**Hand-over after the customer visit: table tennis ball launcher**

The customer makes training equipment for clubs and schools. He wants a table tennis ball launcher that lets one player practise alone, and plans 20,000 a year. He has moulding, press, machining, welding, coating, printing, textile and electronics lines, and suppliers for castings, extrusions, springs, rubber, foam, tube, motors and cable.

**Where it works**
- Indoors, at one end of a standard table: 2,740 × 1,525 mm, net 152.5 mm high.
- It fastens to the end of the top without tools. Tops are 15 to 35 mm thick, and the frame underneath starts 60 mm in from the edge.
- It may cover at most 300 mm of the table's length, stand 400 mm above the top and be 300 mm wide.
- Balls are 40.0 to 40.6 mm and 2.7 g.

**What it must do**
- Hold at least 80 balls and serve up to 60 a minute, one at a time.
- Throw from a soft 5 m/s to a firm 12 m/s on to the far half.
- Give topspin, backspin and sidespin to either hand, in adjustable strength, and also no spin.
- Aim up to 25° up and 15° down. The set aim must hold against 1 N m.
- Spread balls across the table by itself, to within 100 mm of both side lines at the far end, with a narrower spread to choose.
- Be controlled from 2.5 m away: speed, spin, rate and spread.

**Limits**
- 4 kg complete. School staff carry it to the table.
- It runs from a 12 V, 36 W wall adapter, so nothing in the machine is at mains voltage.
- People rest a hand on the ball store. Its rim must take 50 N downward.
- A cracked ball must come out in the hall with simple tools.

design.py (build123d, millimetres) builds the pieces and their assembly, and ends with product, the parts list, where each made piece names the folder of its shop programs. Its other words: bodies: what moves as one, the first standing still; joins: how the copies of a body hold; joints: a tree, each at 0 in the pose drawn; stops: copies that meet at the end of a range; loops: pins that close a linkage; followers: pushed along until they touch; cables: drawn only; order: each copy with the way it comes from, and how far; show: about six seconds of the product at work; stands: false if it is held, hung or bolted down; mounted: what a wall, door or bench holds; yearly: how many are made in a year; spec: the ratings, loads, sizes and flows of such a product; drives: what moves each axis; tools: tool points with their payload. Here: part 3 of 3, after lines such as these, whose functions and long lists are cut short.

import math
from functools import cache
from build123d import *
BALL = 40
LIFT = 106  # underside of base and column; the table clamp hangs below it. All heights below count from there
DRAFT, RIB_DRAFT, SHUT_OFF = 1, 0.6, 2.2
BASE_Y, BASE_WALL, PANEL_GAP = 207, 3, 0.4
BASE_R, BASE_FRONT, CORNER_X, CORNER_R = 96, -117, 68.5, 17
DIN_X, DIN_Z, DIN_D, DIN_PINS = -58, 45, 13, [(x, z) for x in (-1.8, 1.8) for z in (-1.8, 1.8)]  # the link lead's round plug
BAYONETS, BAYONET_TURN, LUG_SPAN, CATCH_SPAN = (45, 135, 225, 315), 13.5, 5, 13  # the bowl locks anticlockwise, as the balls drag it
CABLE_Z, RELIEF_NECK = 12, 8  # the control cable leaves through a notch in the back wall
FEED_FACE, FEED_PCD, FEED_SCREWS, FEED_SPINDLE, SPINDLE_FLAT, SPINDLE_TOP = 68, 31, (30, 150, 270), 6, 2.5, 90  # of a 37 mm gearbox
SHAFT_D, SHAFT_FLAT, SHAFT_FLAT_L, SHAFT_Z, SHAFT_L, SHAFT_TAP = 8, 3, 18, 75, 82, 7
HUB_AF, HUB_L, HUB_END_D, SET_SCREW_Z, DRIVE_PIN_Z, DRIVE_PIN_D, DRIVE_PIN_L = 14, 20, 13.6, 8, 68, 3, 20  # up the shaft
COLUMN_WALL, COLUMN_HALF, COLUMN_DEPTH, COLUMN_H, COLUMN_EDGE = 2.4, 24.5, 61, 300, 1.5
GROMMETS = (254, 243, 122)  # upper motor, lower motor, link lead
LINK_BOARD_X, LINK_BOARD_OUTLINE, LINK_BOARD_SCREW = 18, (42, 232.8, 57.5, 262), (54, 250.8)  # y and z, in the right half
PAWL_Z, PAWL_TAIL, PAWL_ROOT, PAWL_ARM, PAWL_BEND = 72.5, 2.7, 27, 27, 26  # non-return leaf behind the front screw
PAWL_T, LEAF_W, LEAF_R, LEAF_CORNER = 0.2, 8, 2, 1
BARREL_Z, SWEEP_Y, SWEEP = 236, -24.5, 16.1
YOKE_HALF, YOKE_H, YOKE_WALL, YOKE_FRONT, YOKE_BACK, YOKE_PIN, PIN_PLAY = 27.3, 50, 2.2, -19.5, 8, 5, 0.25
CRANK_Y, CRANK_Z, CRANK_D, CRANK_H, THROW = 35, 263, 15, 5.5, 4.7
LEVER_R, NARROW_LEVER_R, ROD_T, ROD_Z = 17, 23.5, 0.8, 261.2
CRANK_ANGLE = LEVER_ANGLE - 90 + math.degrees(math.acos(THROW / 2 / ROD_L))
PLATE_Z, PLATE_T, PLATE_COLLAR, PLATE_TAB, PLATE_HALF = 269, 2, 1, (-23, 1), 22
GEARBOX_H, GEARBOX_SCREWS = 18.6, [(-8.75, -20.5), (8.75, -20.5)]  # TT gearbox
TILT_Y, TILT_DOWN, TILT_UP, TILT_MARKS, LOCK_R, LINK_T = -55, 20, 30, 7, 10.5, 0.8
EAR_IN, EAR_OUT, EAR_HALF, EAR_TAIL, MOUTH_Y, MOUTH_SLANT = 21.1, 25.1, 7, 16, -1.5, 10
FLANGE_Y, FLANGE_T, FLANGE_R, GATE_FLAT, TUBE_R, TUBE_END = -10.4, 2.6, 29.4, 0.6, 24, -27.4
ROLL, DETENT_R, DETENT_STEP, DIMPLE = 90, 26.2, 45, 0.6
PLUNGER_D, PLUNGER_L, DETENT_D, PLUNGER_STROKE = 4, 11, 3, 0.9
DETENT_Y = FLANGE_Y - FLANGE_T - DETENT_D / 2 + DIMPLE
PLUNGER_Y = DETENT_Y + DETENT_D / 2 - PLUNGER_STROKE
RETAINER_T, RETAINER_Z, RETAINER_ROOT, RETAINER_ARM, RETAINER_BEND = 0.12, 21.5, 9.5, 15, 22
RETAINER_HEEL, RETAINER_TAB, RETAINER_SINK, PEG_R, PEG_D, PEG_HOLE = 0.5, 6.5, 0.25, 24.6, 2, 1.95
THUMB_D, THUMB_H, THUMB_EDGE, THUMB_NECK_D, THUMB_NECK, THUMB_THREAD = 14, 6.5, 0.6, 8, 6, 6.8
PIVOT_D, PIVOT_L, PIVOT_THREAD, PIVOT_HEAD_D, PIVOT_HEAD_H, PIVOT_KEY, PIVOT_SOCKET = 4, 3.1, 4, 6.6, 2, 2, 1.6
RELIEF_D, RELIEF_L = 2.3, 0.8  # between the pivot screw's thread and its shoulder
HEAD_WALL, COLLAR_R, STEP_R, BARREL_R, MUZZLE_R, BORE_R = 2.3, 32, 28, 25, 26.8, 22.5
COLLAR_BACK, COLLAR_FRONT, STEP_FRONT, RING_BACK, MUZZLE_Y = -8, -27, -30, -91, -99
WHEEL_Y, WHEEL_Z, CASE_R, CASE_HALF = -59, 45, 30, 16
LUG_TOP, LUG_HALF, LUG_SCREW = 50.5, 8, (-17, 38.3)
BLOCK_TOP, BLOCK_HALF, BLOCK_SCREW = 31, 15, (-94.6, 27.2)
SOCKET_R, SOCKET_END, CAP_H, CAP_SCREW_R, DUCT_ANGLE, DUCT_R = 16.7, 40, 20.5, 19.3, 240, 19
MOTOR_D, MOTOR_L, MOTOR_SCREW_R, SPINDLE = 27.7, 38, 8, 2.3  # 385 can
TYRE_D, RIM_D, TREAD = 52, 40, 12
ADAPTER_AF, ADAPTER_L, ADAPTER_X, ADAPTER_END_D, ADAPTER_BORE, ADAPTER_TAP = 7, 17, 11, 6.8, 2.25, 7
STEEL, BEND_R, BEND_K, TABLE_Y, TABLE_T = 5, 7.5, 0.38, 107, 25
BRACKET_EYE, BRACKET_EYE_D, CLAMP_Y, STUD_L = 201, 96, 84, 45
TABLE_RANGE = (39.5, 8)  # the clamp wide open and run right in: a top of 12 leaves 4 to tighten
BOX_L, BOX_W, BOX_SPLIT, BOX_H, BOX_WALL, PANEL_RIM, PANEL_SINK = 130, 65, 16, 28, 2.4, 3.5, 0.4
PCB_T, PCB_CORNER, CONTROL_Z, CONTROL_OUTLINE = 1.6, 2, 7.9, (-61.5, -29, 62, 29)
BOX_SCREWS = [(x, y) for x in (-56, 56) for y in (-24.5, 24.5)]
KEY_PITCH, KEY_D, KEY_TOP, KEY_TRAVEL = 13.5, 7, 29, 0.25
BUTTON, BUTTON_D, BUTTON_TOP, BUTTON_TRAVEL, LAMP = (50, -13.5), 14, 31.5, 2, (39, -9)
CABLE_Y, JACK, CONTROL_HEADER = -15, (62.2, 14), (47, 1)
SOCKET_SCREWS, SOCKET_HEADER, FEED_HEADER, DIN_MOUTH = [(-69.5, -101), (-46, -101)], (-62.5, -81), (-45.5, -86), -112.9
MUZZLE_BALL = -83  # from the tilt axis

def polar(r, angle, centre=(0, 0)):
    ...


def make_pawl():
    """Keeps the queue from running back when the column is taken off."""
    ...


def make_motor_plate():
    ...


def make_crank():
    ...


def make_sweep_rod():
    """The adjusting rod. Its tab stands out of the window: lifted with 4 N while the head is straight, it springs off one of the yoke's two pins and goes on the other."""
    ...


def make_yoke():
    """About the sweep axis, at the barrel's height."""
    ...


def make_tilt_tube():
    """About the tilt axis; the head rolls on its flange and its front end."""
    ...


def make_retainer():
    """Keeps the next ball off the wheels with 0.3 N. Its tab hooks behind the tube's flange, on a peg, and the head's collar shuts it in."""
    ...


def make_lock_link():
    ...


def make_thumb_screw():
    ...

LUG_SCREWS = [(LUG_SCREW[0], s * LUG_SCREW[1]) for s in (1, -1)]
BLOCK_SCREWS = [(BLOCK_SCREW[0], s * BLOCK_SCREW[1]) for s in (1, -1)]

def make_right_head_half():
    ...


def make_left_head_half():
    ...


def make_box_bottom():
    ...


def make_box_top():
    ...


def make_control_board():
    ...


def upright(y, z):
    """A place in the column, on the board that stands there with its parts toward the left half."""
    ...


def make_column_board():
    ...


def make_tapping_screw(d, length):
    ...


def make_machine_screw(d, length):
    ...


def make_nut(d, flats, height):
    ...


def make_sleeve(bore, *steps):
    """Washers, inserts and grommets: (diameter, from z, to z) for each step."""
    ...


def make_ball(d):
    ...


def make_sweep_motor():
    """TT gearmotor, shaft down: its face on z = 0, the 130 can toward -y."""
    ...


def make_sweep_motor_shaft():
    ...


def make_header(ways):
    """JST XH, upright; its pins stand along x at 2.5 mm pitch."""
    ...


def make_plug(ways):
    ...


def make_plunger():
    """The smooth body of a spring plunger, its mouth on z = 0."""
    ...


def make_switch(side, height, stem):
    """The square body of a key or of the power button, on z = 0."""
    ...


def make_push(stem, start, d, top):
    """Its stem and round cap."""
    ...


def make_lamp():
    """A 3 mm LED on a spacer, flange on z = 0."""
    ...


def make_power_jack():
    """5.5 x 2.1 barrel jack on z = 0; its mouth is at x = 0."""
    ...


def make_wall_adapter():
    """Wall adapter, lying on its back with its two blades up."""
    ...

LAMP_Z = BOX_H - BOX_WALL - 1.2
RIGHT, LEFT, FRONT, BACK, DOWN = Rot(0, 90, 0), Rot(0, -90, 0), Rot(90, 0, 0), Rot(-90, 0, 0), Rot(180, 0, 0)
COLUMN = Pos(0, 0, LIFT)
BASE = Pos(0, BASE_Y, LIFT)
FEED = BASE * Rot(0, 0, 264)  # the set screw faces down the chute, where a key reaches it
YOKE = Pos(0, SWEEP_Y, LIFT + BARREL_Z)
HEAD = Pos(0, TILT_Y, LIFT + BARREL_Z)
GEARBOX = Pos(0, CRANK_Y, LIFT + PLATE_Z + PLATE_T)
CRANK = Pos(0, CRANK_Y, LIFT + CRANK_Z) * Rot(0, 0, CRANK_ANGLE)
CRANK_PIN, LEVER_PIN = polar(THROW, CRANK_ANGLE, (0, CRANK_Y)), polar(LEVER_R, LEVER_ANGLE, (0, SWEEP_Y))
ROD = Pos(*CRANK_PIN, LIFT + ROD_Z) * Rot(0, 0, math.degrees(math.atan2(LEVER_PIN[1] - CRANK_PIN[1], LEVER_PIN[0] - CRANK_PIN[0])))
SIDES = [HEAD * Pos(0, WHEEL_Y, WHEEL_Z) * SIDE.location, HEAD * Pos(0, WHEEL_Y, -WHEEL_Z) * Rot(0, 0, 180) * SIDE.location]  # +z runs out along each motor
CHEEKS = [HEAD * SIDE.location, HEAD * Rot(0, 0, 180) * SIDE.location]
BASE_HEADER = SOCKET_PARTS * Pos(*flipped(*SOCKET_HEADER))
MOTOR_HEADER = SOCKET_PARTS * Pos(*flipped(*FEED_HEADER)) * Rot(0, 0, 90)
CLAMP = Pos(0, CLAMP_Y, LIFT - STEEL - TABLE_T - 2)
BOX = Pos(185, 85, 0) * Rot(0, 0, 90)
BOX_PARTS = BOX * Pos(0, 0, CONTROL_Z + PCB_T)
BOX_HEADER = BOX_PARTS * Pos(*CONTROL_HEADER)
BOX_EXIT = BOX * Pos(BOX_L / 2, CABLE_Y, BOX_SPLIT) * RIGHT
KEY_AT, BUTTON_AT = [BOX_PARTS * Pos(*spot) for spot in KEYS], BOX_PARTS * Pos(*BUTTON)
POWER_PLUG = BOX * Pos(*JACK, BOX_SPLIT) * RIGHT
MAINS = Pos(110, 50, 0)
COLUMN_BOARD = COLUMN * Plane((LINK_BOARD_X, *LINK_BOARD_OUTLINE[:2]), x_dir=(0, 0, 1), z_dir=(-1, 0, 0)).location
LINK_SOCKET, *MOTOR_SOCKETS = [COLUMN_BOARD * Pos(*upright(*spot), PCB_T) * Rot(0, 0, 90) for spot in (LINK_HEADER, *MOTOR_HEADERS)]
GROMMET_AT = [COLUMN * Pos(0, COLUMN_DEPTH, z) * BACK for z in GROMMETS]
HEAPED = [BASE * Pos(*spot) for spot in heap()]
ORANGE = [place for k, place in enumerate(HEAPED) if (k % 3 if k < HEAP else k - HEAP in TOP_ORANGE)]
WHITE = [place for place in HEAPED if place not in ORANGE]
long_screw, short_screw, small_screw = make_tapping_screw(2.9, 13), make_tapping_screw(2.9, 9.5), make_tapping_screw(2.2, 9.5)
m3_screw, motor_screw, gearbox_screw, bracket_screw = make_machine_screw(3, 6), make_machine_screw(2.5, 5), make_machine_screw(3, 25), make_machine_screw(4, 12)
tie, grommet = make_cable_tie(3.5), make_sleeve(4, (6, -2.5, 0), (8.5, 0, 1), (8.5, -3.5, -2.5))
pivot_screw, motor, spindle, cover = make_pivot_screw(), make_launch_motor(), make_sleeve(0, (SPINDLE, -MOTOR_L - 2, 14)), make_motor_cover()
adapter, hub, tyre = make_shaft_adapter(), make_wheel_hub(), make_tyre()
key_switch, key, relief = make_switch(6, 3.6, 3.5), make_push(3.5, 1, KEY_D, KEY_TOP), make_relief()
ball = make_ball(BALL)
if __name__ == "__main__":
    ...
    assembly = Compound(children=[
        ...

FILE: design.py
        *[place * grommet for place in GROMMET_AT[:2]],  # Column grommet
        *[place * Pos(0, 0, -3.5) * DOWN * tie for place in GROMMET_AT[:2]],  # Column cable tie
        GROMMET_AT[2] * grommet,  # Link relief-1
        COLUMN_BOARD * make_column_board(),  # Column board-1
        COLUMN_BOARD * Pos(*upright(*LINK_BOARD_SCREW), PCB_T) * make_tapping_screw(2.2, 6.5),  # Column board screw-1
        LINK_SOCKET * make_header(4),  # Four-way header-1
        LINK_SOCKET * make_plug(4),  # Four-way plug-1
        COLUMN * Pos(0, COLUMN_WALL + 0.04, PAWL_Z + PAWL_ROOT) * Plane(origin=(0, 0, 0), x_dir=(0, 0, 1), z_dir=(0, 1, 0)).location * make_pawl(),  # Non-return leaf-1
        COLUMN * Pos(0, 0, PAWL_Z) * FRONT * m3_screw,  # Front screw-1
        COLUMN * Pos(0, COLUMN_WALL + 0.04 + PAWL_T, PAWL_Z) * BACK * make_nut(3, 5.5, 2.4),  # Front nut-1
        GEARBOX * Pos(0, 0, -PLATE_T) * make_motor_plate(),  # Motor plate-1
        GEARBOX * make_sweep_motor(),  # Sweep gearmotor-1
        GEARBOX * Rot(0, 0, CRANK_ANGLE) * make_sweep_motor_shaft(),  # Sweep gearmotor shaft-1
        *[GEARBOX * Pos(x, y, GEARBOX_H) * gearbox_screw for x, y in GEARBOX_SCREWS],  # Sweep motor screw
        CRANK * make_crank(),  # Crank-1
        CRANK * Pos(THROW, 0, ROD_Z - CRANK_Z - 0.6) * make_sleeve(2.7, (6, 0, 0.5)),  # Crank washer-1
        CRANK * Pos(THROW, 0, ROD_Z - CRANK_Z - 0.6) * DOWN * make_tapping_screw(2.2, 6.5),  # Crank screw-1
        ROD * make_sweep_rod(),  # Sweep rod-1
        YOKE * make_yoke(),  # Yoke-1
        HEAD * make_tilt_tube(),  # Tilt tube-1
        HEAD * Pos(0, FLANGE_Y - RETAINER_SINK, RETAINER_Z) * Rot(-RIB_DRAFT, 0, 0) * Pos(0, -RETAINER_ROOT - RETAINER_HEEL, 0) * Plane(origin=(0, 0, 0), x_dir=(0, -1, 0), z_dir=(0, 0, -1)).location * make_retainer(),  # Ball retainer-1
        *[place * Pos(0, 0, EAR_OUT) * make_sleeve(3, (4, -4, 0)) for place in CHEEKS],  # Pivot insert
        *[place * Pos(0, 0, EAR_OUT + PIVOT_L) * pivot_screw for place in CHEEKS],  # Pivot screw
        CHEEKS[1] * Pos(0, 0, YOKE_HALF) * make_sleeve(4.3, (9, 0, 0.8)),  # Pivot washer-1
        CHEEKS[0] * Pos(0, 0, YOKE_HALF) * make_lock_link(),  # Lock link-1
        CHEEKS[0] * Pos(LOCK_R, 0, EAR_OUT) * make_sleeve(4, (5, -4, 0)),  # Lock insert-1
        CHEEKS[0] * Pos(LOCK_R, 0, YOKE_HALF + LINK_T) * make_thumb_screw(),  # Thumb screw-1
        HEAD * make_right_head_half(),  # Right head half-1
        HEAD * make_left_head_half(),  # Left head half-1
        *[HEAD * Pos(LUG_HALF - 2.2, y, z) * RIGHT * long_screw for y, z in LUG_SCREWS],  # Collar screw
        *[HEAD * Pos(BLOCK_HALF - 3, y, z) * RIGHT * make_tapping_screw(2.2, 19) for y, z in BLOCK_SCREWS],  # Muzzle screw
        HEAD * Pos(DETENT_R, PLUNGER_Y, 0) * BACK * make_plunger(),  # Detent plunger-1
        HEAD * Pos(DETENT_R, DETENT_Y, 0) * make_ball(DETENT_D),  # Detent ball-1
        *[place * Pos(0, 0, CASE_HALF) * DOWN * motor for place in SIDES],  # Launch motor
        *[place * Pos(0, 0, CASE_HALF) * DOWN * spindle for place in SIDES],  # Launch motor rotor
        *[place * Pos(s * MOTOR_SCREW_R, 0, CASE_HALF - HEAD_WALL) * DOWN * motor_screw for place in SIDES for s in (-1, 1)],  # Launch motor screw
        *[place * Pos(0, 0, ADAPTER_X) * DOWN * adapter for place in SIDES],  # Shaft adapter
        *[place * hub for place in SIDES],  # Wheel hub
        *[place * tyre for place in SIDES],  # Tyre
        *[place * Pos(0, 0, -TREAD / 2 - 2) * DOWN * make_machine_screw(3, 8) for place in SIDES],  # Wheel screw
        *[place * Pos(*polar(DUCT_R, DUCT_ANGLE), SOCKET_END) * Rot(0, 0, DUCT_ANGLE) * tie for place in SIDES],  # Motor cable tie
        *[place * Pos(0, 0, SOCKET_END) * cover for place in SIDES],  # Motor cover
        *[place * Pos(s * CAP_SCREW_R, 0, SOCKET_END + 4) * small_screw for place in SIDES for s in (-1, 1)],  # Motor cover screw
        BOX * Pos(0, 0, BOX_SPLIT) * make_box_bottom(),  # Control box bottom-1
        BOX * Pos(0, 0, BOX_SPLIT) * make_box_top(),  # Control box top-1
        *[BOX * Pos(x, y, CONTROL_Z - 2.4) * DOWN * long_screw for x, y in BOX_SCREWS],  # Box screw
        BOX * Pos(0, 0, CONTROL_Z) * make_control_board(),  # Control board-1
        *[place * key_switch for place in KEY_AT],  # Key switch
        *[place * key for place in KEY_AT],  # Key
        BUTTON_AT * make_switch(12, 8, 5),  # Power switch-1
        BUTTON_AT * make_push(5, 3, BUTTON_D, BUTTON_TOP),  # Power button-1
        BOX * Pos(*LAMP, LAMP_Z) * make_lamp(),  # Lamp-1
        BOX_PARTS * Pos(*JACK) * Rot(0, 0, 180) * make_power_jack(),  # Power jack-1
        POWER_PLUG * make_sleeve(0, (5.5, -9, 3), (10, 3, 21), (6, 21, 29)),  # Power plug-1
        MAINS * make_wall_adapter(),  # Wall adapter-1
        *[place * ball for place in ORANGE],  # Orange ball
        *[place * ball for place in WHITE],  # White ball
        HEAD * Pos(0, MUZZLE_BALL, BALL / 2 - BORE_R) * ball,  # Served ball-1
    ])

# ---------------------------------------------------------------- product

BLACK, SMOKED = "#151517 plastic", "#2a2723 smoked plastic"


def made(name, material, finish, **more):
    return {name: {"folder": name.lower().replace(" ", "_").replace("-", "_"), "material": material, "finish": finish, **more}}


def bought(name, what, **more):
    return {name: {"bought": what, **more}}


def unit(fixed, moving, what, grams, finish="zinc steel", moving_finish="steel", **more):
    """A bought unit that moves: its fixed and its moving part."""
    return {fixed: {"bought": what, "grams": grams[0], "finish": finish, **more}, moving: {"bought": what, "grams": grams[1], "finish": moving_finish}}


def thread(male, d, pitch, start, end):
    return {"male": male, "d": d, "pitch": pitch, "from": list(start), "to": list(end)}


def copies(name, count):
    return [f"{name}-{k + 1}" for k in range(count)]


def at(place, *point):
    return [round(v, 3) for v in (place * Pos(*point)).position] if point else at(place, 0, 0, 0)


def way(place, *direction):
    return [round(b - a, 3) for a, b in zip(at(place), at(place, *direction))]


def put(names, source=None, travel=0):
    step = {"put": [names] if isinstance(names, str) else names}
    return {**step, "from": list(source), "travel": travel} if source else step


X, Y, Z = (1, 0, 0), (0, 1, 0), (0, 0, 1)
MINUS_X, MINUS_Y, MINUS_Z = (-1, 0, 0), (0, -1, 0), (0, 0, -1)

pieces = {
    **made("Base shell", "ABS", BLACK),
    **made("Base floor", "ABS", BLACK),
    **made("Clamp cover", "ABS", BLACK),
    **made("Ball track", "ABS", BLACK),
    **made("Feed wheel", "acetal (POM)", "white plastic"),
    **made("Feed shaft", "stainless steel 303", "stainless steel", threads=[thread(False, 3, 0.5, (0, 0, SHAFT_L), (0, 0, SHAFT_L - SHAFT_TAP)), thread(False, 4, 0.7, (0, HUB_AF / 2, SET_SCREW_Z), (0, FEED_SPINDLE / 2, SET_SCREW_Z))]),
    **made("Feed finger", "stainless spring steel 301", "stainless steel", flexible=True),
    **made("Finger holder", "PC", "clear"),
    **made("Rotor", "TPU", "clear"),
    **made("Bowl", "PP", "#3a3632 clear"),
    **made("Right column half", "PC", SMOKED),
    **made("Left column half", "PC", SMOKED),
    **made("Non-return leaf", "stainless spring steel 301", "stainless steel", flexible=True),
    **made("Motor plate", "galvanised steel DX51D", "zinc steel", threads=[thread(False, 3, 0.5, (x, y, PLATE_T), (x, y, -PLATE_COLLAR)) for x, y in GEARBOX_SCREWS]),
    **made("Crank", "acetal (POM)", "white plastic"),
    **made("Sweep rod", "stainless spring steel 301", "stainless steel"),
    **made("Yoke", "PA6-GF30", BLACK),
    **made("Tilt tube", "PA6-GF30", BLACK),
    **made("Ball retainer", "stainless spring steel 301", "stainless steel", flexible=True),
    **made("Lock link", "stainless steel 304", "stainless steel"),
    **made("Thumb screw", "brass C360", "brass", threads=[thread(True, 4, 0.7, (0, 0, 0), (0, 0, -THUMB_THREAD))]),
    **made("Pivot screw", "cold-heading steel C10C", "zinc steel", threads=[thread(True, 3, 0.5, (0, 0, -PIVOT_L - RELIEF_L), (0, 0, -PIVOT_L - PIVOT_THREAD))]),
    **made("Right head half", "ABS", BLACK),
    **made("Left head half", "ABS", BLACK),
    **made("Motor cover", "ABS", BLACK),
    **made("Shaft adapter", "brass C360", "brass", threads=[thread(False, 3, 0.5, (0, 0, ADAPTER_L), (0, 0, ADAPTER_L - ADAPTER_TAP))]),
    **made("Wheel hub", "PA6-GF30", BLACK),
    **made("Tyre", "rubber NR", "#e8692a rubber"),
    **made("Bracket plate", "structural steel S355", "black paint"),
    **made("Clamp jaw", "structural steel S355", "black paint"),
    **made("Control box bottom", "ABS", BLACK),
    **made("Control box top", "ABS", BLACK),
    **made("Control board", "FR4", "green plastic"),
    **made("Socket board", "FR4", "green plastic"),
    **made("Column board", "FR4", "green plastic"),
    **unit("Feed gearmotor", "Feed gearmotor shaft", "geared DC motor 37 mm, 12 V 5 W, 1:270, 23 rpm, 1 N m, with suppression capacitor", (180, 10), threads=[thread(False, 3, 0.5, (*polar(FEED_PCD / 2, a), 0), (*polar(FEED_PCD / 2, a), -6)) for a in FEED_SCREWS]),
    **unit("Sweep gearmotor", "Sweep gearmotor shaft", "geared DC motor TT, 12 V 1 W, 1:220, 30 rpm, 0.1 N m, with a 0.3 N m slip clutch in its output and a suppression capacitor", (30, 1), "#c8c8c0 plastic"),
    **unit("Launch motor", "Launch motor rotor", "brushed motor RS-385, 12 V 15 W, 15300 rpm, knurled 2.3 spindle, with suppression capacitor", (70, 2), threads=[thread(False, 2.5, 0.45, (s * MOTOR_SCREW_R, 0, 0), (s * MOTOR_SCREW_R, 0, -4)) for s in (-1, 1)]),
    **unit("Detent plunger", "Detent ball", "spring plunger 4 x 11, smooth body, ball 3, 8 to 14 N", (0.6, 0.1), "stainless steel"),
    **unit("Key switch", "Key", "tact switch 6 x 6 with a long stem and a round cap 7, 12 V 50 mA", (0.4, 0.4), BLACK, "#d8d8d8 plastic"),
    **unit("Power switch", "Power button", "latching push switch 12 x 12 with a round cap 14, 30 V 5 A", (3, 1.5), BLACK, "#e0303a plastic"),
    **{name: {"bought": "TAPPING 2.9x13"} for name in ("Floor screw", "Track screw", "Column screw", "Collar screw", "Box screw")},
    **bought("Board screw", "TAPPING 2.9x9.5"),
    **bought("Muzzle screw", "TAPPING 2.2x19"),
    **{name: {"bought": "TAPPING 2.2x9.5"} for name in ("Motor cover screw", "Holder screw")},
    **{name: {"bought": "TAPPING 2.2x6.5"} for name in ("Crank screw", "Column board screw")},
    **bought("Hub set screw", "ISO4026 M4x6"),  # with a nylon locking patch
    **bought("Drive pin", "ISO2338 3x20"),
    **bought("Crank washer", "ISO7089 M2.5"),
    **bought("Pivot washer", "NYLON M4"),
    **bought("Cover screw", "ISO10642 M3x8", finish="blackened steel"),
    **bought("Cover insert", "INSERT M3x6"),
    **bought("Bracket insert", "INSERT M4x8"),
    **bought("Bracket screw", "ISO7045 M4x12"),
    **{name: {"bought": "ISO7045 M3x8"} for name in ("Feed motor screw", "Rotor screw", "Wheel screw")},  # with a nylon locking patch
    **bought("Front screw", "ISO7045 M3x6"),
    **bought("Sweep motor screw", "ISO7045 M3x25"),  # with a nylon locking patch
    **bought("Launch motor screw", "ISO7045 M2.5x5"),  # with a nylon locking patch
    **bought("Front nut", "ISO4032 M3"),
    **bought("Pivot insert", "INSERT M3x4"),
    **bought("Lock insert", "INSERT M4x4"),
    **bought("Deck bush", "sintered bronze flange bush 8 x 11 x 8, flange 14 x 1.5, oiled", material="sintered bronze", finish="bronze"),
    **bought("Clamp nut", "self-clinching nut M8", material="steel", finish="zinc steel", threads=[thread(False, 8, 1.25, (0, 0, 5.5), (0, 0, -2.2))]),
    **bought("Star knob", "star knob 46 with M8 x 45 stud", finish=BLACK, grams=35, threads=[thread(True, 8, 1.25, (0, 0, -4), (0, 0, -STUD_L))]),
    **bought("Thrust pad", "snap-on thrust pad 24 for M8", material="PA6", finish=BLACK),
    **bought("Column grommet", "cable grommet 4 x 6", material="rubber", finish="black rubber"),
    **bought("Link relief", "cable strain relief 4 x 6, moulded on the link lead", material="rubber", finish="black rubber"),
    **bought("Strain relief", "cable strain relief 5 x 8, moulded on the control cable", material="rubber", finish="black rubber"),
    **{name: {"bought": "cable tie 1.8 x 70", "material": "PA6", "finish": BLACK} for name in ("Column cable tie", "Motor cable tie")},
    **bought("Link socket", "four-pin power DIN socket, angled, for boards, 5 A a pin", finish=BLACK, grams=5),
    **bought("Link plug", "four-pin power DIN plug, 5 A a pin, moulded on the link lead", finish=BLACK, grams=8),

    **{f"{word}-way {part}": {"bought": f"JST XH {part} {code.format(ways)}, 3 A", "material": "PA6", "finish": "white plastic"}
       for word, ways in (("Six", 6), ("Four", 4), ("Two", 2)) for part, code in (("header", "B{}B-XH-A"), ("plug", "XHP-{}"))},
    **bought("Lamp", "green 3 mm LED on a spacer, 2 V 5 mA", finish="green plastic", grams=0.4),
    **bought("Power jack", "barrel jack 5.5 x 2.1, CUI PJ-102AH, 5 A", finish=BLACK, grams=2),
    **bought("Power plug", "barrel plug 5.5 x 2.1, moulded on the adapter's lead", finish=BLACK, grams=6),
    **bought("Wall adapter", "wall adapter 100-240 V to 12 V 3 A, 36 W, class II, short-circuit proof", finish=BLACK, grams=190),
    **{name: {"bought": "table tennis ball 40", "finish": colour, "grams": 2.7, "prop": True} for name, colour in (("Orange ball", "#ff8a1e plastic"), ("Served ball", "#ff8a1e plastic"), ("White ball", "#f0f0ee plastic"))},
}

WHEELS = ("upper wheel", "lower wheel")
KEY_NAMES = [f"{setting} {step}" for setting in ("topspin", "backspin", "feed", "sweep") for step in ("up", "down")]

bodies = {
    "base": ["Base shell-1"],
    "feed rotor": ["Feed gearmotor shaft-1", "Feed wheel-1", "Feed shaft-1", "Hub set screw-1", "Drive pin-1", "Rotor-1", "Rotor screw-1"],
    "crank": ["Sweep gearmotor shaft-1", "Crank-1", "Crank washer-1", "Crank screw-1"],
    "rod": ["Sweep rod-1"],
    "yoke": ["Yoke-1"],
    "tube": ["Tilt tube-1", "Ball retainer-1", *copies("Pivot insert", 2), *copies("Pivot screw", 2), "Pivot washer-1", "Lock link-1", "Lock insert-1", "Thumb screw-1"],
    "head": ["Right head half-1", "Left head half-1", *copies("Collar screw", 2), *copies("Muzzle screw", 2), "Detent plunger-1", *copies("Launch motor", 2), *copies("Launch motor screw", 4), *copies("Motor cable tie", 2), *copies("Motor cover", 2), *copies("Motor cover screw", 4)],
    "detent": ["Detent ball-1"],
    "served ball": ["Served ball-1"],
    **{name: [f"{piece}-{k + 1}" for piece in ("Launch motor rotor", "Shaft adapter", "Wheel hub", "Tyre", "Wheel screw")] for k, name in enumerate(WHEELS)},
    "clamp screw": ["Star knob-1", "Thrust pad-1"],
    **{name: [key] for name, key in zip(KEY_NAMES, copies("Key", 8))},
    "power button": ["Power button-1"],
}

joins = [
    *[[insert, "Base shell-1", "press"] for insert in copies("Cover insert", 2)],
    *[[insert, "Base floor-1", "press"] for insert in copies("Bracket insert", 3)],
    *[[insert, "Tilt tube-1", "press"] for insert in (*copies("Pivot insert", 2), "Lock insert-1")],  # all inserts are knurled and melted in
    ["Deck bush-1", "Base shell-1", "press"],
    ["Clamp jaw-1", "Bracket plate-1", "weld"],  # a 3 mm MIG fillet on each side of the web; the beads aren't drawn
    ["Clamp nut-1", "Clamp jaw-1", "press"],
    ["Thrust pad-1", "Star knob-1", "press"],  # it snaps on the stud's ball end and swivels there
    ["Feed wheel-1", "Feed shaft-1", "press"],  # the hexagon drives it, and the bush's flange keeps it on
    ["Drive pin-1", "Feed shaft-1", "press"],
    ["Crank-1", "Sweep gearmotor shaft-1", "press"],  # the flats drive it, and a shelf in the column keeps it on
    ["Bowl-1", "Base shell-1", "snap"],
    *[[f"Shaft adapter-{k}", f"Launch motor rotor-{k}", "press"] for k in (1, 2)],
    *[[f"Tyre-{k}", f"Wheel hub-{k}", "overmould"] for k in (1, 2)],  # cured on a bonding coat
    *[[part, "Socket board-1", "solder"] for part in ("Link socket-1", "Six-way header-1", "Two-way header-1")],
    *[[part, "Column board-1", "solder"] for part in ("Four-way header-1", *copies("Two-way header", 4)[1:])],
    *[[part, "Control board-1", "solder"] for part in (*copies("Key switch", 8), "Power switch-1", "Six-way header-2", "Lamp-1", "Power jack-1")],
    *[[f"{word}-way plug-{k + 1}", f"{word}-way header-{k + 1}", "press"] for word, count in (("Six", 2), ("Four", 1), ("Two", 4)) for k in range(count)],  # all plugs are held by their spring contacts
    ["Link plug-1", "Link socket-1", "press"],
    ["Power plug-1", "Power jack-1", "press"],
]


def hinge(name, on, moves, place, axis, **more):
    return {"name": name, "type": "hinge", "on": on, "moves": moves, "at": at(place), "axis": list(axis), **more}


CLAMP_TURNS = [round((TABLE_T - top) / 1.25 * 360) for top in TABLE_RANGE]

joints = [
    hinge("feed", "base", "feed rotor", BASE * Pos(0, 0, FEED_FACE), Z),
    hinge("sweep crank", "base", "crank", CRANK, Z),
    hinge("sweep rod", "crank", "rod", ROD, Z),
    hinge("sweep", "base", "yoke", YOKE, Z, range=[-SWEEP, SWEEP]),
    hinge("tilt", "yoke", "tube", HEAD, MINUS_X, range=[-TILT_DOWN, TILT_UP], holds_by=["Thumb screw-1", "Yoke-1"]),
    hinge("roll", "tube", "head", HEAD * Pos(0, FLANGE_Y, 0), Y, range=[-ROLL, ROLL], holds_by=["Detent ball-1", "Tilt tube-1"]),
    {"name": "roll detent", "type": "slide", "on": "head", "moves": "detent", "at": at(HEAD, DETENT_R, DETENT_Y, 0), "axis": list(MINUS_Y), "range": [0, PLUNGER_STROKE]},
    {"name": "shot", "type": "slide", "on": "head", "moves": "served ball", "at": at(HEAD, 0, MUZZLE_BALL, 0), "axis": list(MINUS_Y), "range": [0, 250], "loose": True},  # no guide: the wheels throw the ball
    hinge("upper wheel", "head", "upper wheel", SIDES[0], MINUS_X),
    hinge("lower wheel", "head", "lower wheel", SIDES[1], X),
    {"name": "table clamp", "type": "screw", "on": "base", "moves": "clamp screw", "at": at(CLAMP), "axis": list(Z), "pitch": 1.25, "range": CLAMP_TURNS},
    *[{"name": name, "type": "slide", "on": "base", "moves": name, "at": at(place), "axis": list(MINUS_Z), "range": [0, KEY_TRAVEL]} for name, place in zip(KEY_NAMES, KEY_AT)],
    {"name": "power button", "type": "slide", "on": "base", "moves": "power button", "at": at(BUTTON_AT), "axis": list(MINUS_Z), "range": [0, BUTTON_TRAVEL]},
]


def launch_unit(k, out, inward):
    """The motor, wheel and cover for one half of the head."""
    return [
        {"group": f"motor {k}", "steps": [put([f"Launch motor-{k}", f"Launch motor rotor-{k}"]), put(f"Shaft adapter-{k}", inward, 12)]},
        {"group": f"wheel {k}", "steps": [put(f"Wheel hub-{k}"), put(f"Tyre-{k}", inward, 15)]},  # pressed and cured on the hub
        put(f"@motor {k}", out, 50),
        put(copies("Launch motor screw", 2 * k)[-2:], inward, 25),
        put(f"@wheel {k}", inward, 20),
        put(f"Wheel screw-{k}", inward, 12),
        put(f"Motor cable tie-{k}", out, 20),
        put(f"Motor cover-{k}", out, 22),
        put(copies("Motor cover screw", 2 * k)[-2:], out, 30),
    ]


order = [
    put("Base shell-1"),
    put(copies("Cover insert", 2), Z, 10),
    put("Deck bush-1", MINUS_Z, 110),
    {"group": "socket board", "steps": [put("Socket board-1"), put(["Link socket-1", "Six-way header-1", "Two-way header-1"], MINUS_Z, 10)]},
    put("@socket board", MINUS_Z, 60),
    put(copies("Board screw", 2), MINUS_Z, 70),
    {"group": "feed", "steps": [
        put("Ball track-1"),
        put(["Feed gearmotor-1", "Feed gearmotor shaft-1"], MINUS_Z, 45),
        put(copies("Feed motor screw", 3), Z, 30),
        put("Feed shaft-1", Z, 20),
        put("Hub set screw-1", way(FEED, *X), 8),
        put("Feed wheel-1", Z, 85)]},
    put("@feed", MINUS_Z, 160),
    put(copies("Track screw", 3), MINUS_Z, 110),
    put("Strain relief-1", MINUS_Z, 25),
    put(["Six-way plug-1", "Two-way plug-1"], MINUS_Z, 55),
    {"group": "floor", "steps": [put("Base floor-1"), put(copies("Bracket insert", 3), MINUS_Z, 12)]},
    put("@floor", MINUS_Z, 55),
    put(copies("Floor screw", 4), MINUS_Z, 65),
    put("Feed finger-1", Z, 8),
    put("Finger holder-1", Z, 8),
    put(copies("Holder screw", 2), Z, 15),
    put("Drive pin-1", way(FEED, *X), 16),
    put("Rotor-1", Z, 25),
    put("Rotor screw-1", Z, 12),
    {"group": "column", "steps": [
        put("Right column half-1"),
        {"group": "column board", "steps": [put("Column board-1"), put(["Four-way header-1", *copies("Two-way header", 4)[1:]], MINUS_X, 10)]},
        put("@column board", MINUS_X, 25),
        put("Column board screw-1", MINUS_X, 25),
        {"group": "sweep drive", "steps": [
            put("Motor plate-1"),
            put(["Sweep gearmotor-1", "Sweep gearmotor shaft-1"], Z, 12),
            put(copies("Sweep motor screw", 2), Z, 25),
            put("Crank-1", MINUS_Z, 10),
            put("Sweep rod-1", MINUS_Z, 6),
            put("Crank washer-1", MINUS_Z, 6),
            put("Crank screw-1", MINUS_Z, 10),
            put("Yoke-1", MINUS_Z, 8)]},
        put("@sweep drive", MINUS_X, 35),
        put(["Four-way plug-1", *copies("Two-way plug", 4)[1:]], MINUS_X, 20),
        put([*copies("Column grommet", 2), "Link relief-1"], MINUS_X, 15),
        put(copies("Column cable tie", 2), MINUS_X, 15),
        put("Non-return leaf-1", MINUS_X, 10),
        put("Front nut-1", MINUS_X, 10),
        put("Left column half-1", MINUS_X, 45),
        put(copies("Column screw", 8), MINUS_X, 45),
        put("Front screw-1", MINUS_Y, 10),
        {"group": "head", "steps": [
            put("Right head half-1"),
            *launch_unit(1, X, MINUS_X),
            put(["Detent plunger-1", "Detent ball-1"], MINUS_X, 35),
            {"group": "tube", "steps": [put("Tilt tube-1"), put("Ball retainer-1", Y, 30), put(["Pivot insert-1", "Lock insert-1"], X, 10), put("Pivot insert-2", MINUS_X, 10)]},
            {**put("@tube", MINUS_X, 40), "aside": {"Detent ball-1": [0, -DIMPLE - 0.1, 0]}},
            {"group": "left half", "steps": [put("Left head half-1"), *launch_unit(2, MINUS_X, X)]},
            put("@left half", MINUS_X, 45),
            put([*copies("Collar screw", 2), *copies("Muzzle screw", 2)], X, 25)]},
        put("@head", MINUS_Y, 30),
        put("Lock link-1", X, 10),
        put("Pivot washer-1", MINUS_X, 10),
        put("Pivot screw-1", X, 12),  # both with thread lock
        put("Pivot screw-2", MINUS_X, 12),
        put("Thumb screw-1", X, 12)]},
    put("@column", Z, 70),
    put("Clamp cover-1", Z, 20),
    put(copies("Cover screw", 2), Z, 20),
    put("Link plug-1", MINUS_Y, 15),
    {"group": "bracket", "steps": [put("Bracket plate-1"), put("Clamp jaw-1", MINUS_Z, 8), put("Clamp nut-1", Z, 8), put("Star knob-1", MINUS_Z, 35), put("Thrust pad-1", Z, 5)]},
    put("@bracket", MINUS_Z, 20),
    put(copies("Bracket screw", 3), MINUS_Z, 15),
    {**put("Bowl-1", Z, 45), "turn": {"at": at(BASE), "axis": list(Z), "angle": -BAYONET_TURN}},
    {"group": "control box", "steps": [
        put("Control box bottom-1"),
        {"group": "control board", "steps": [
            put("Control board-1"),
            *[put(list(pair), Z, 10) for pair in zip([*copies("Key switch", 8), "Power switch-1"], [*copies("Key", 8), "Power button-1"])],
            put(["Six-way header-2", "Lamp-1", "Power jack-1"], Z, 10),
            put("Six-way plug-2", Z, 10)]},
        put("@control board", Z, 15),
        put("Strain relief-2", Z, 10),
        put("Control box top-1", Z, 35),
        put(copies("Box screw", 4), MINUS_Z, 20),
        put("Power plug-1", way(BOX, *X), 15)]},
    put("@control box", X, 50),
    put("Wall adapter-1", MINUS_Y, 50),
    *[put(f"Orange ball-{ORANGE.index(place) + 1}" if place in ORANGE else f"White ball-{WHITE.index(place) + 1}", Z, 170) for place in HEAPED],
    put("Served ball-1", MINUS_Y, 60),
]


def cable(d, finish, *stretches):
    """Each stretch is a body, a place on it, and points about that place; a point of six numbers ends in its direction."""
    return {"d": d, "finish": finish, "through": [[body, at(place, *p[:3]), *([way(place, *Vector(p[3:]).normalized())] if p[3:] else [])] for body, place, points in stretches for p in points]}


JACKET, RED, DARK, CORE = "black rubber", "red plastic", "black plastic", 1.2
DUCT, TAG_Z, PLUG_TOP, JACKET_END = polar(DUCT_R, DUCT_ANGLE), CASE_HALF + MOTOR_L + 2.3, 9.8, COLUMN_DEPTH - 7
IN_DUCT = [(*DUCT, SOCKET_END - 0.5, *Z), (*DUCT, TAG_Z - 4.3, *Z)]
WAYS = [2.5 * (k - 2.5) for k in range(6)]
CORES = [DARK, "blue plastic", "green plastic", "yellow plastic", "white plastic", RED]
POLES = ((1, RED), (-1, DARK))

# Supply: one rail of 12 V, 3 A from the wall adapter, through its lead and the barrel jack, a 3 A resettable fuse (against a stronger adapter),
# a P-channel MOSFET that blocks reverse polarity, and the red 5 A button, which is the stop. An L78L05 makes 5 V, 20 mA for the ATtiny1616,
# which reads the eight keys and a shunt in each motor's return. It holds each current to a limit, and switches off a motor that stays there for 4 s.
# The limits add up to 2.93 A with the controller and the lamp; in play the robot takes about 1.6 A. There are no brakes or encoders.
# Feed motor, 0.4 A, limit 0.5 A: DRV8870 bridge, which backs it off a jam; control cable, socket board with a 0.5 A resettable fuse, two-way plug.
# Sweep motor, 0.1 A, limit 0.2 A: MOSFET Q1 with a flyback diode, control cable, socket board with a 0.16 A resettable fuse, link socket's pin 2, link lead, column board, two-way plug.
# Lower and upper launch motor, 0.55 A each, limit 1.1 A (3 s to top speed): Q2 and Q3, the same way, each with a 1.1 A resettable fuse, on the link socket's pins 3 and 4.
# Their common 12 V, 2.4 A at the most, is on its pin 1; the shell carries nothing.
cables = [
    cable(3.5, JACKET, ("base", MAINS, [(0, 61, 14, *Y), (4, 100, 6)]), ("base", BOX, [(122, 52, 3), (120, 21, 11)]), ("base", POWER_PLUG, [(0, 0, 29, *MINUS_Z)])),  # adapter lead
    cable(5, JACKET, ("base", BOX_EXIT, [(0, 0, -BASE_WALL - 1.7, *Z), (0, 0, 22, *Z)]), ("base", BOX, [(150, 5, 4), (230, 110, 3)]),
          ("base", BASE, [(-12, 134, 6 - LIFT), (-47, 134, -58), (-48, 137, -20), (-24, 141, 9, 1, 0, 0.4), (0, BASE_R + 21, CABLE_Z, *MINUS_Y), (0, BASE_R - 8, CABLE_Z, *MINUS_Y), (-8, 58, 22), (-32, 22, 26), (-50, -25, 26), (-58, -55, 26, -0.2, -1, 0)])),  # control cable, six cores of 0.35 mm2; 3 m long, drawn short
    *[cable(CORE, colour, ("base", BOX, [(BOX_L / 2 - BASE_WALL - 1.7, CABLE_Y - w / 5, BOX_SPLIT, -0.6, 0.6, 0.6), (56.5 + w / 10, -7.5, 20.5)]), ("base", BOX_HEADER, [(w + 1.5, -4, PLUG_TOP + 4.2), (w, 0, PLUG_TOP, *MINUS_Z)])) for w, colour in zip(WAYS, CORES)],
    *[cable(CORE, colour, ("base", BASE, [(-58 - w / 5, -55, 26, -0.2, -1, 0)]), ("base", BASE_HEADER, [(w, 6, PLUG_TOP + 13), (w, 0, PLUG_TOP, *MINUS_Z)])) for w, colour in zip(WAYS, CORES)],
    *[cable(CORE, colour, ("base", MOTOR_HEADER, [(1.25 * s, 0, PLUG_TOP, *Z)]), ("base", BASE, [(-38 - 2 * s, -66, 22), (-22 - 3 * s, 12 * s - 14, 17), (-1.4, 12 * s, FEED_FACE - 51.5, *X)])) for s, colour in POLES],  # feed motor
    cable(4, JACKET, ("base", BASE, [(DIN_X, DIN_MOUTH - 31, DIN_Z, *MINUS_Y)]),
          ("base", COLUMN, [(-61, 40, 49), (-60, 18, 64), (-57, 9, 84), (-55, 14, 108), (-55, 35, 132), (-46, 72, 144), (-32, 100, 138), (-10, 98, 126), (0, 72, GROMMETS[2], *MINUS_Y), (0, 58.5, GROMMETS[2], *MINUS_Y)])),  # link lead, four cores of 0.35 mm2
    *[cable(CORE, colour, ("base", COLUMN, [(w / 3, 58.5, GROMMETS[2], *MINUS_Y), (w / 2, 54.6, GROMMETS[2] + 4.5, *Z), (w, 54.8, 180, *Z), (-4 - w / 2, 54, 205), (-4 - w / 2, 47, 228)]), ("base", LINK_SOCKET, [(w, 0, PLUG_TOP + 5), (w, 0, PLUG_TOP, *MINUS_Z)]))
      for w, colour in zip(WAYS[1:5], (*CORES[:3], RED))],  # its cores, laid flat
    *[cable(CORE, colour, ("base", MOTOR_SOCKETS[2], [(1.25 * s, 0, PLUG_TOP, *Z), (3.5 + s, -3, PLUG_TOP + 5.5 - s)]), ("base", GEARBOX, [(6 * s, 15, -2), (15 * s, 9, 7), (15.5 * s, -15, 9.3), (15.5 * s, -40, 9.3), (12 * s, -48, 9.6)]))
      for s, colour in POLES],  # sweep motor
    *[cable(CORE, colour, ("base", COLUMN, [(0.65 * s, JACKET_END, z, *MINUS_Y)]), ("base", place, [(1.25 * s, 0, PLUG_TOP, *MINUS_Z)]))
      for z, place in zip(GROMMETS[1::-1], MOTOR_SOCKETS) for s, colour in POLES],  # the launch motors' cores
    cable(3.5, JACKET, ("base", COLUMN, [(0, JACKET_END, GROMMETS[0], *Y), (0, 61, GROMMETS[0], *Y), (13, 73, 257, 1, 0.1, 0.3), (33, 71, 265), (60, 60, 260), (79, 47, 241), (88, 27, 214), (90, -4, 190), (82, -36, 172)]),
          ("head", COLUMN, [(55, -82, 173), (40, -108, 192), (33, -124, 216), (27.5, -127, 252, 0, 0.2, 1)]), ("head", SIDES[0], IN_DUCT)),  # upper motor
    cable(3.5, JACKET, ("base", COLUMN, [(0, JACKET_END, GROMMETS[1], *Y), (0, 61, GROMMETS[1], *Y), (12, 74, 243, 1, 0.4, 0), (31, 77, 237), (43, 79, 214), (46, 75, 186), (28, 76, 163), (-15, 78, 149), (-37, 52, 125), (-38, 10, 117)]),
          ("head", COLUMN, [(-31, -58, 152), (-27, -90, 168)]), ("head", SIDES[1], IN_DUCT)),  # lower motor
    *[cable(CORE, colour, ("head", place, [(DUCT[0] + 0.55 * s, DUCT[1] - 0.3 * s, TAG_Z - 4.3, *Z), (-7.5 + 0.7 * s, -13 - 0.4 * s, TAG_Z), *across, (9 * s, -0.25, TAG_Z, *Y)]))
      for place in SIDES for s, colour, across in ((1, RED, [(3, -8.5, TAG_Z)]), (-1, DARK, []))],
]

product = {
    "name": "Table tennis ball launcher robot",
    "yearly": 20000,
    "pieces": pieces,
    "bodies": bodies,
    "joins": joins,
    "joints": joints,
    "stops": [
        *[{"joint": "tilt", "at": end, "between": ["Thumb screw-1", "Yoke-1"]} for end in (-TILT_DOWN, TILT_UP)],
        *[{"joint": "roll", "at": end, "between": ["Right head half-1", "Tilt tube-1"]} for end in (-ROLL, ROLL)],
        *[{"joint": "table clamp", "at": end, "between": pair} for end, pair in zip(CLAMP_TURNS, (["Thrust pad-1", "Clamp nut-1"], ["Star knob-1", "Clamp jaw-1"]))],
    ],
    "loops": [{"between": ["rod", "yoke"], "at": [*LEVER_PIN, LIFT + ROD_Z], "axis": list(Z)}],
    "followers": [{"joint": "roll detent", "between": ["Detent ball-1", "Tilt tube-1"], "toward": -1}],
    "drives": [  # each peak is what its current limit gives
        {"joint": "feed", "by": ["Feed gearmotor-1", "Feed gearmotor shaft-1"], "rated": 1, "peak": 1.2, "speed": 140},
        {"joint": "sweep crank", "by": ["Sweep gearmotor-1", "Sweep gearmotor shaft-1"], "rated": 0.1, "peak": 0.15, "speed": 180},
        *[{"joint": name, "by": [f"Launch motor-{k + 1}", f"Launch motor rotor-{k + 1}"], "rated": 0.006, "peak": 0.0065, "speed": 91800} for k, name in enumerate(WHEELS)],
    ],
    "tools": [{"on": "Right head half-1", "at": at(HEAD, 0, MUZZLE_Y, 0), "payload_kg": 0.003}],
    "cables": cables,
    "order": order,
    "show": [
        {"move": {"tilt": 15, "roll": 45}, "seconds": 1},
        {"move": {"power button": BUTTON_TRAVEL, "roll": 0}, "seconds": 0.6},
        {"move": {name: KEY_TRAVEL for name in KEY_NAMES[::2]}, "seconds": 0.15},
        {"move": {name: 0 for name in KEY_NAMES[::2]}, "seconds": 0.15},
        {"move": {"feed": 180, "sweep crank": 180, "upper wheel": 2880, "lower wheel": 1440}, "seconds": 1.5, "steady": True},
        {"move": {"feed": 240, "sweep crank": 240, "upper wheel": 3840, "lower wheel": 1920, "shot": 250}, "seconds": 0.5, "steady": True},
        {"move": {"feed": 480, "sweep crank": 480, "upper wheel": 7680, "lower wheel": 3840}, "seconds": 2, "steady": True},
    ],
    "stands": False,
    "mounted": ["Bracket plate-1"],
    "spec": {"grams": 3500, "volts": 12, "watts": 36, "loads": [{"joint": "tilt", "newton_metres": 1}]},
}
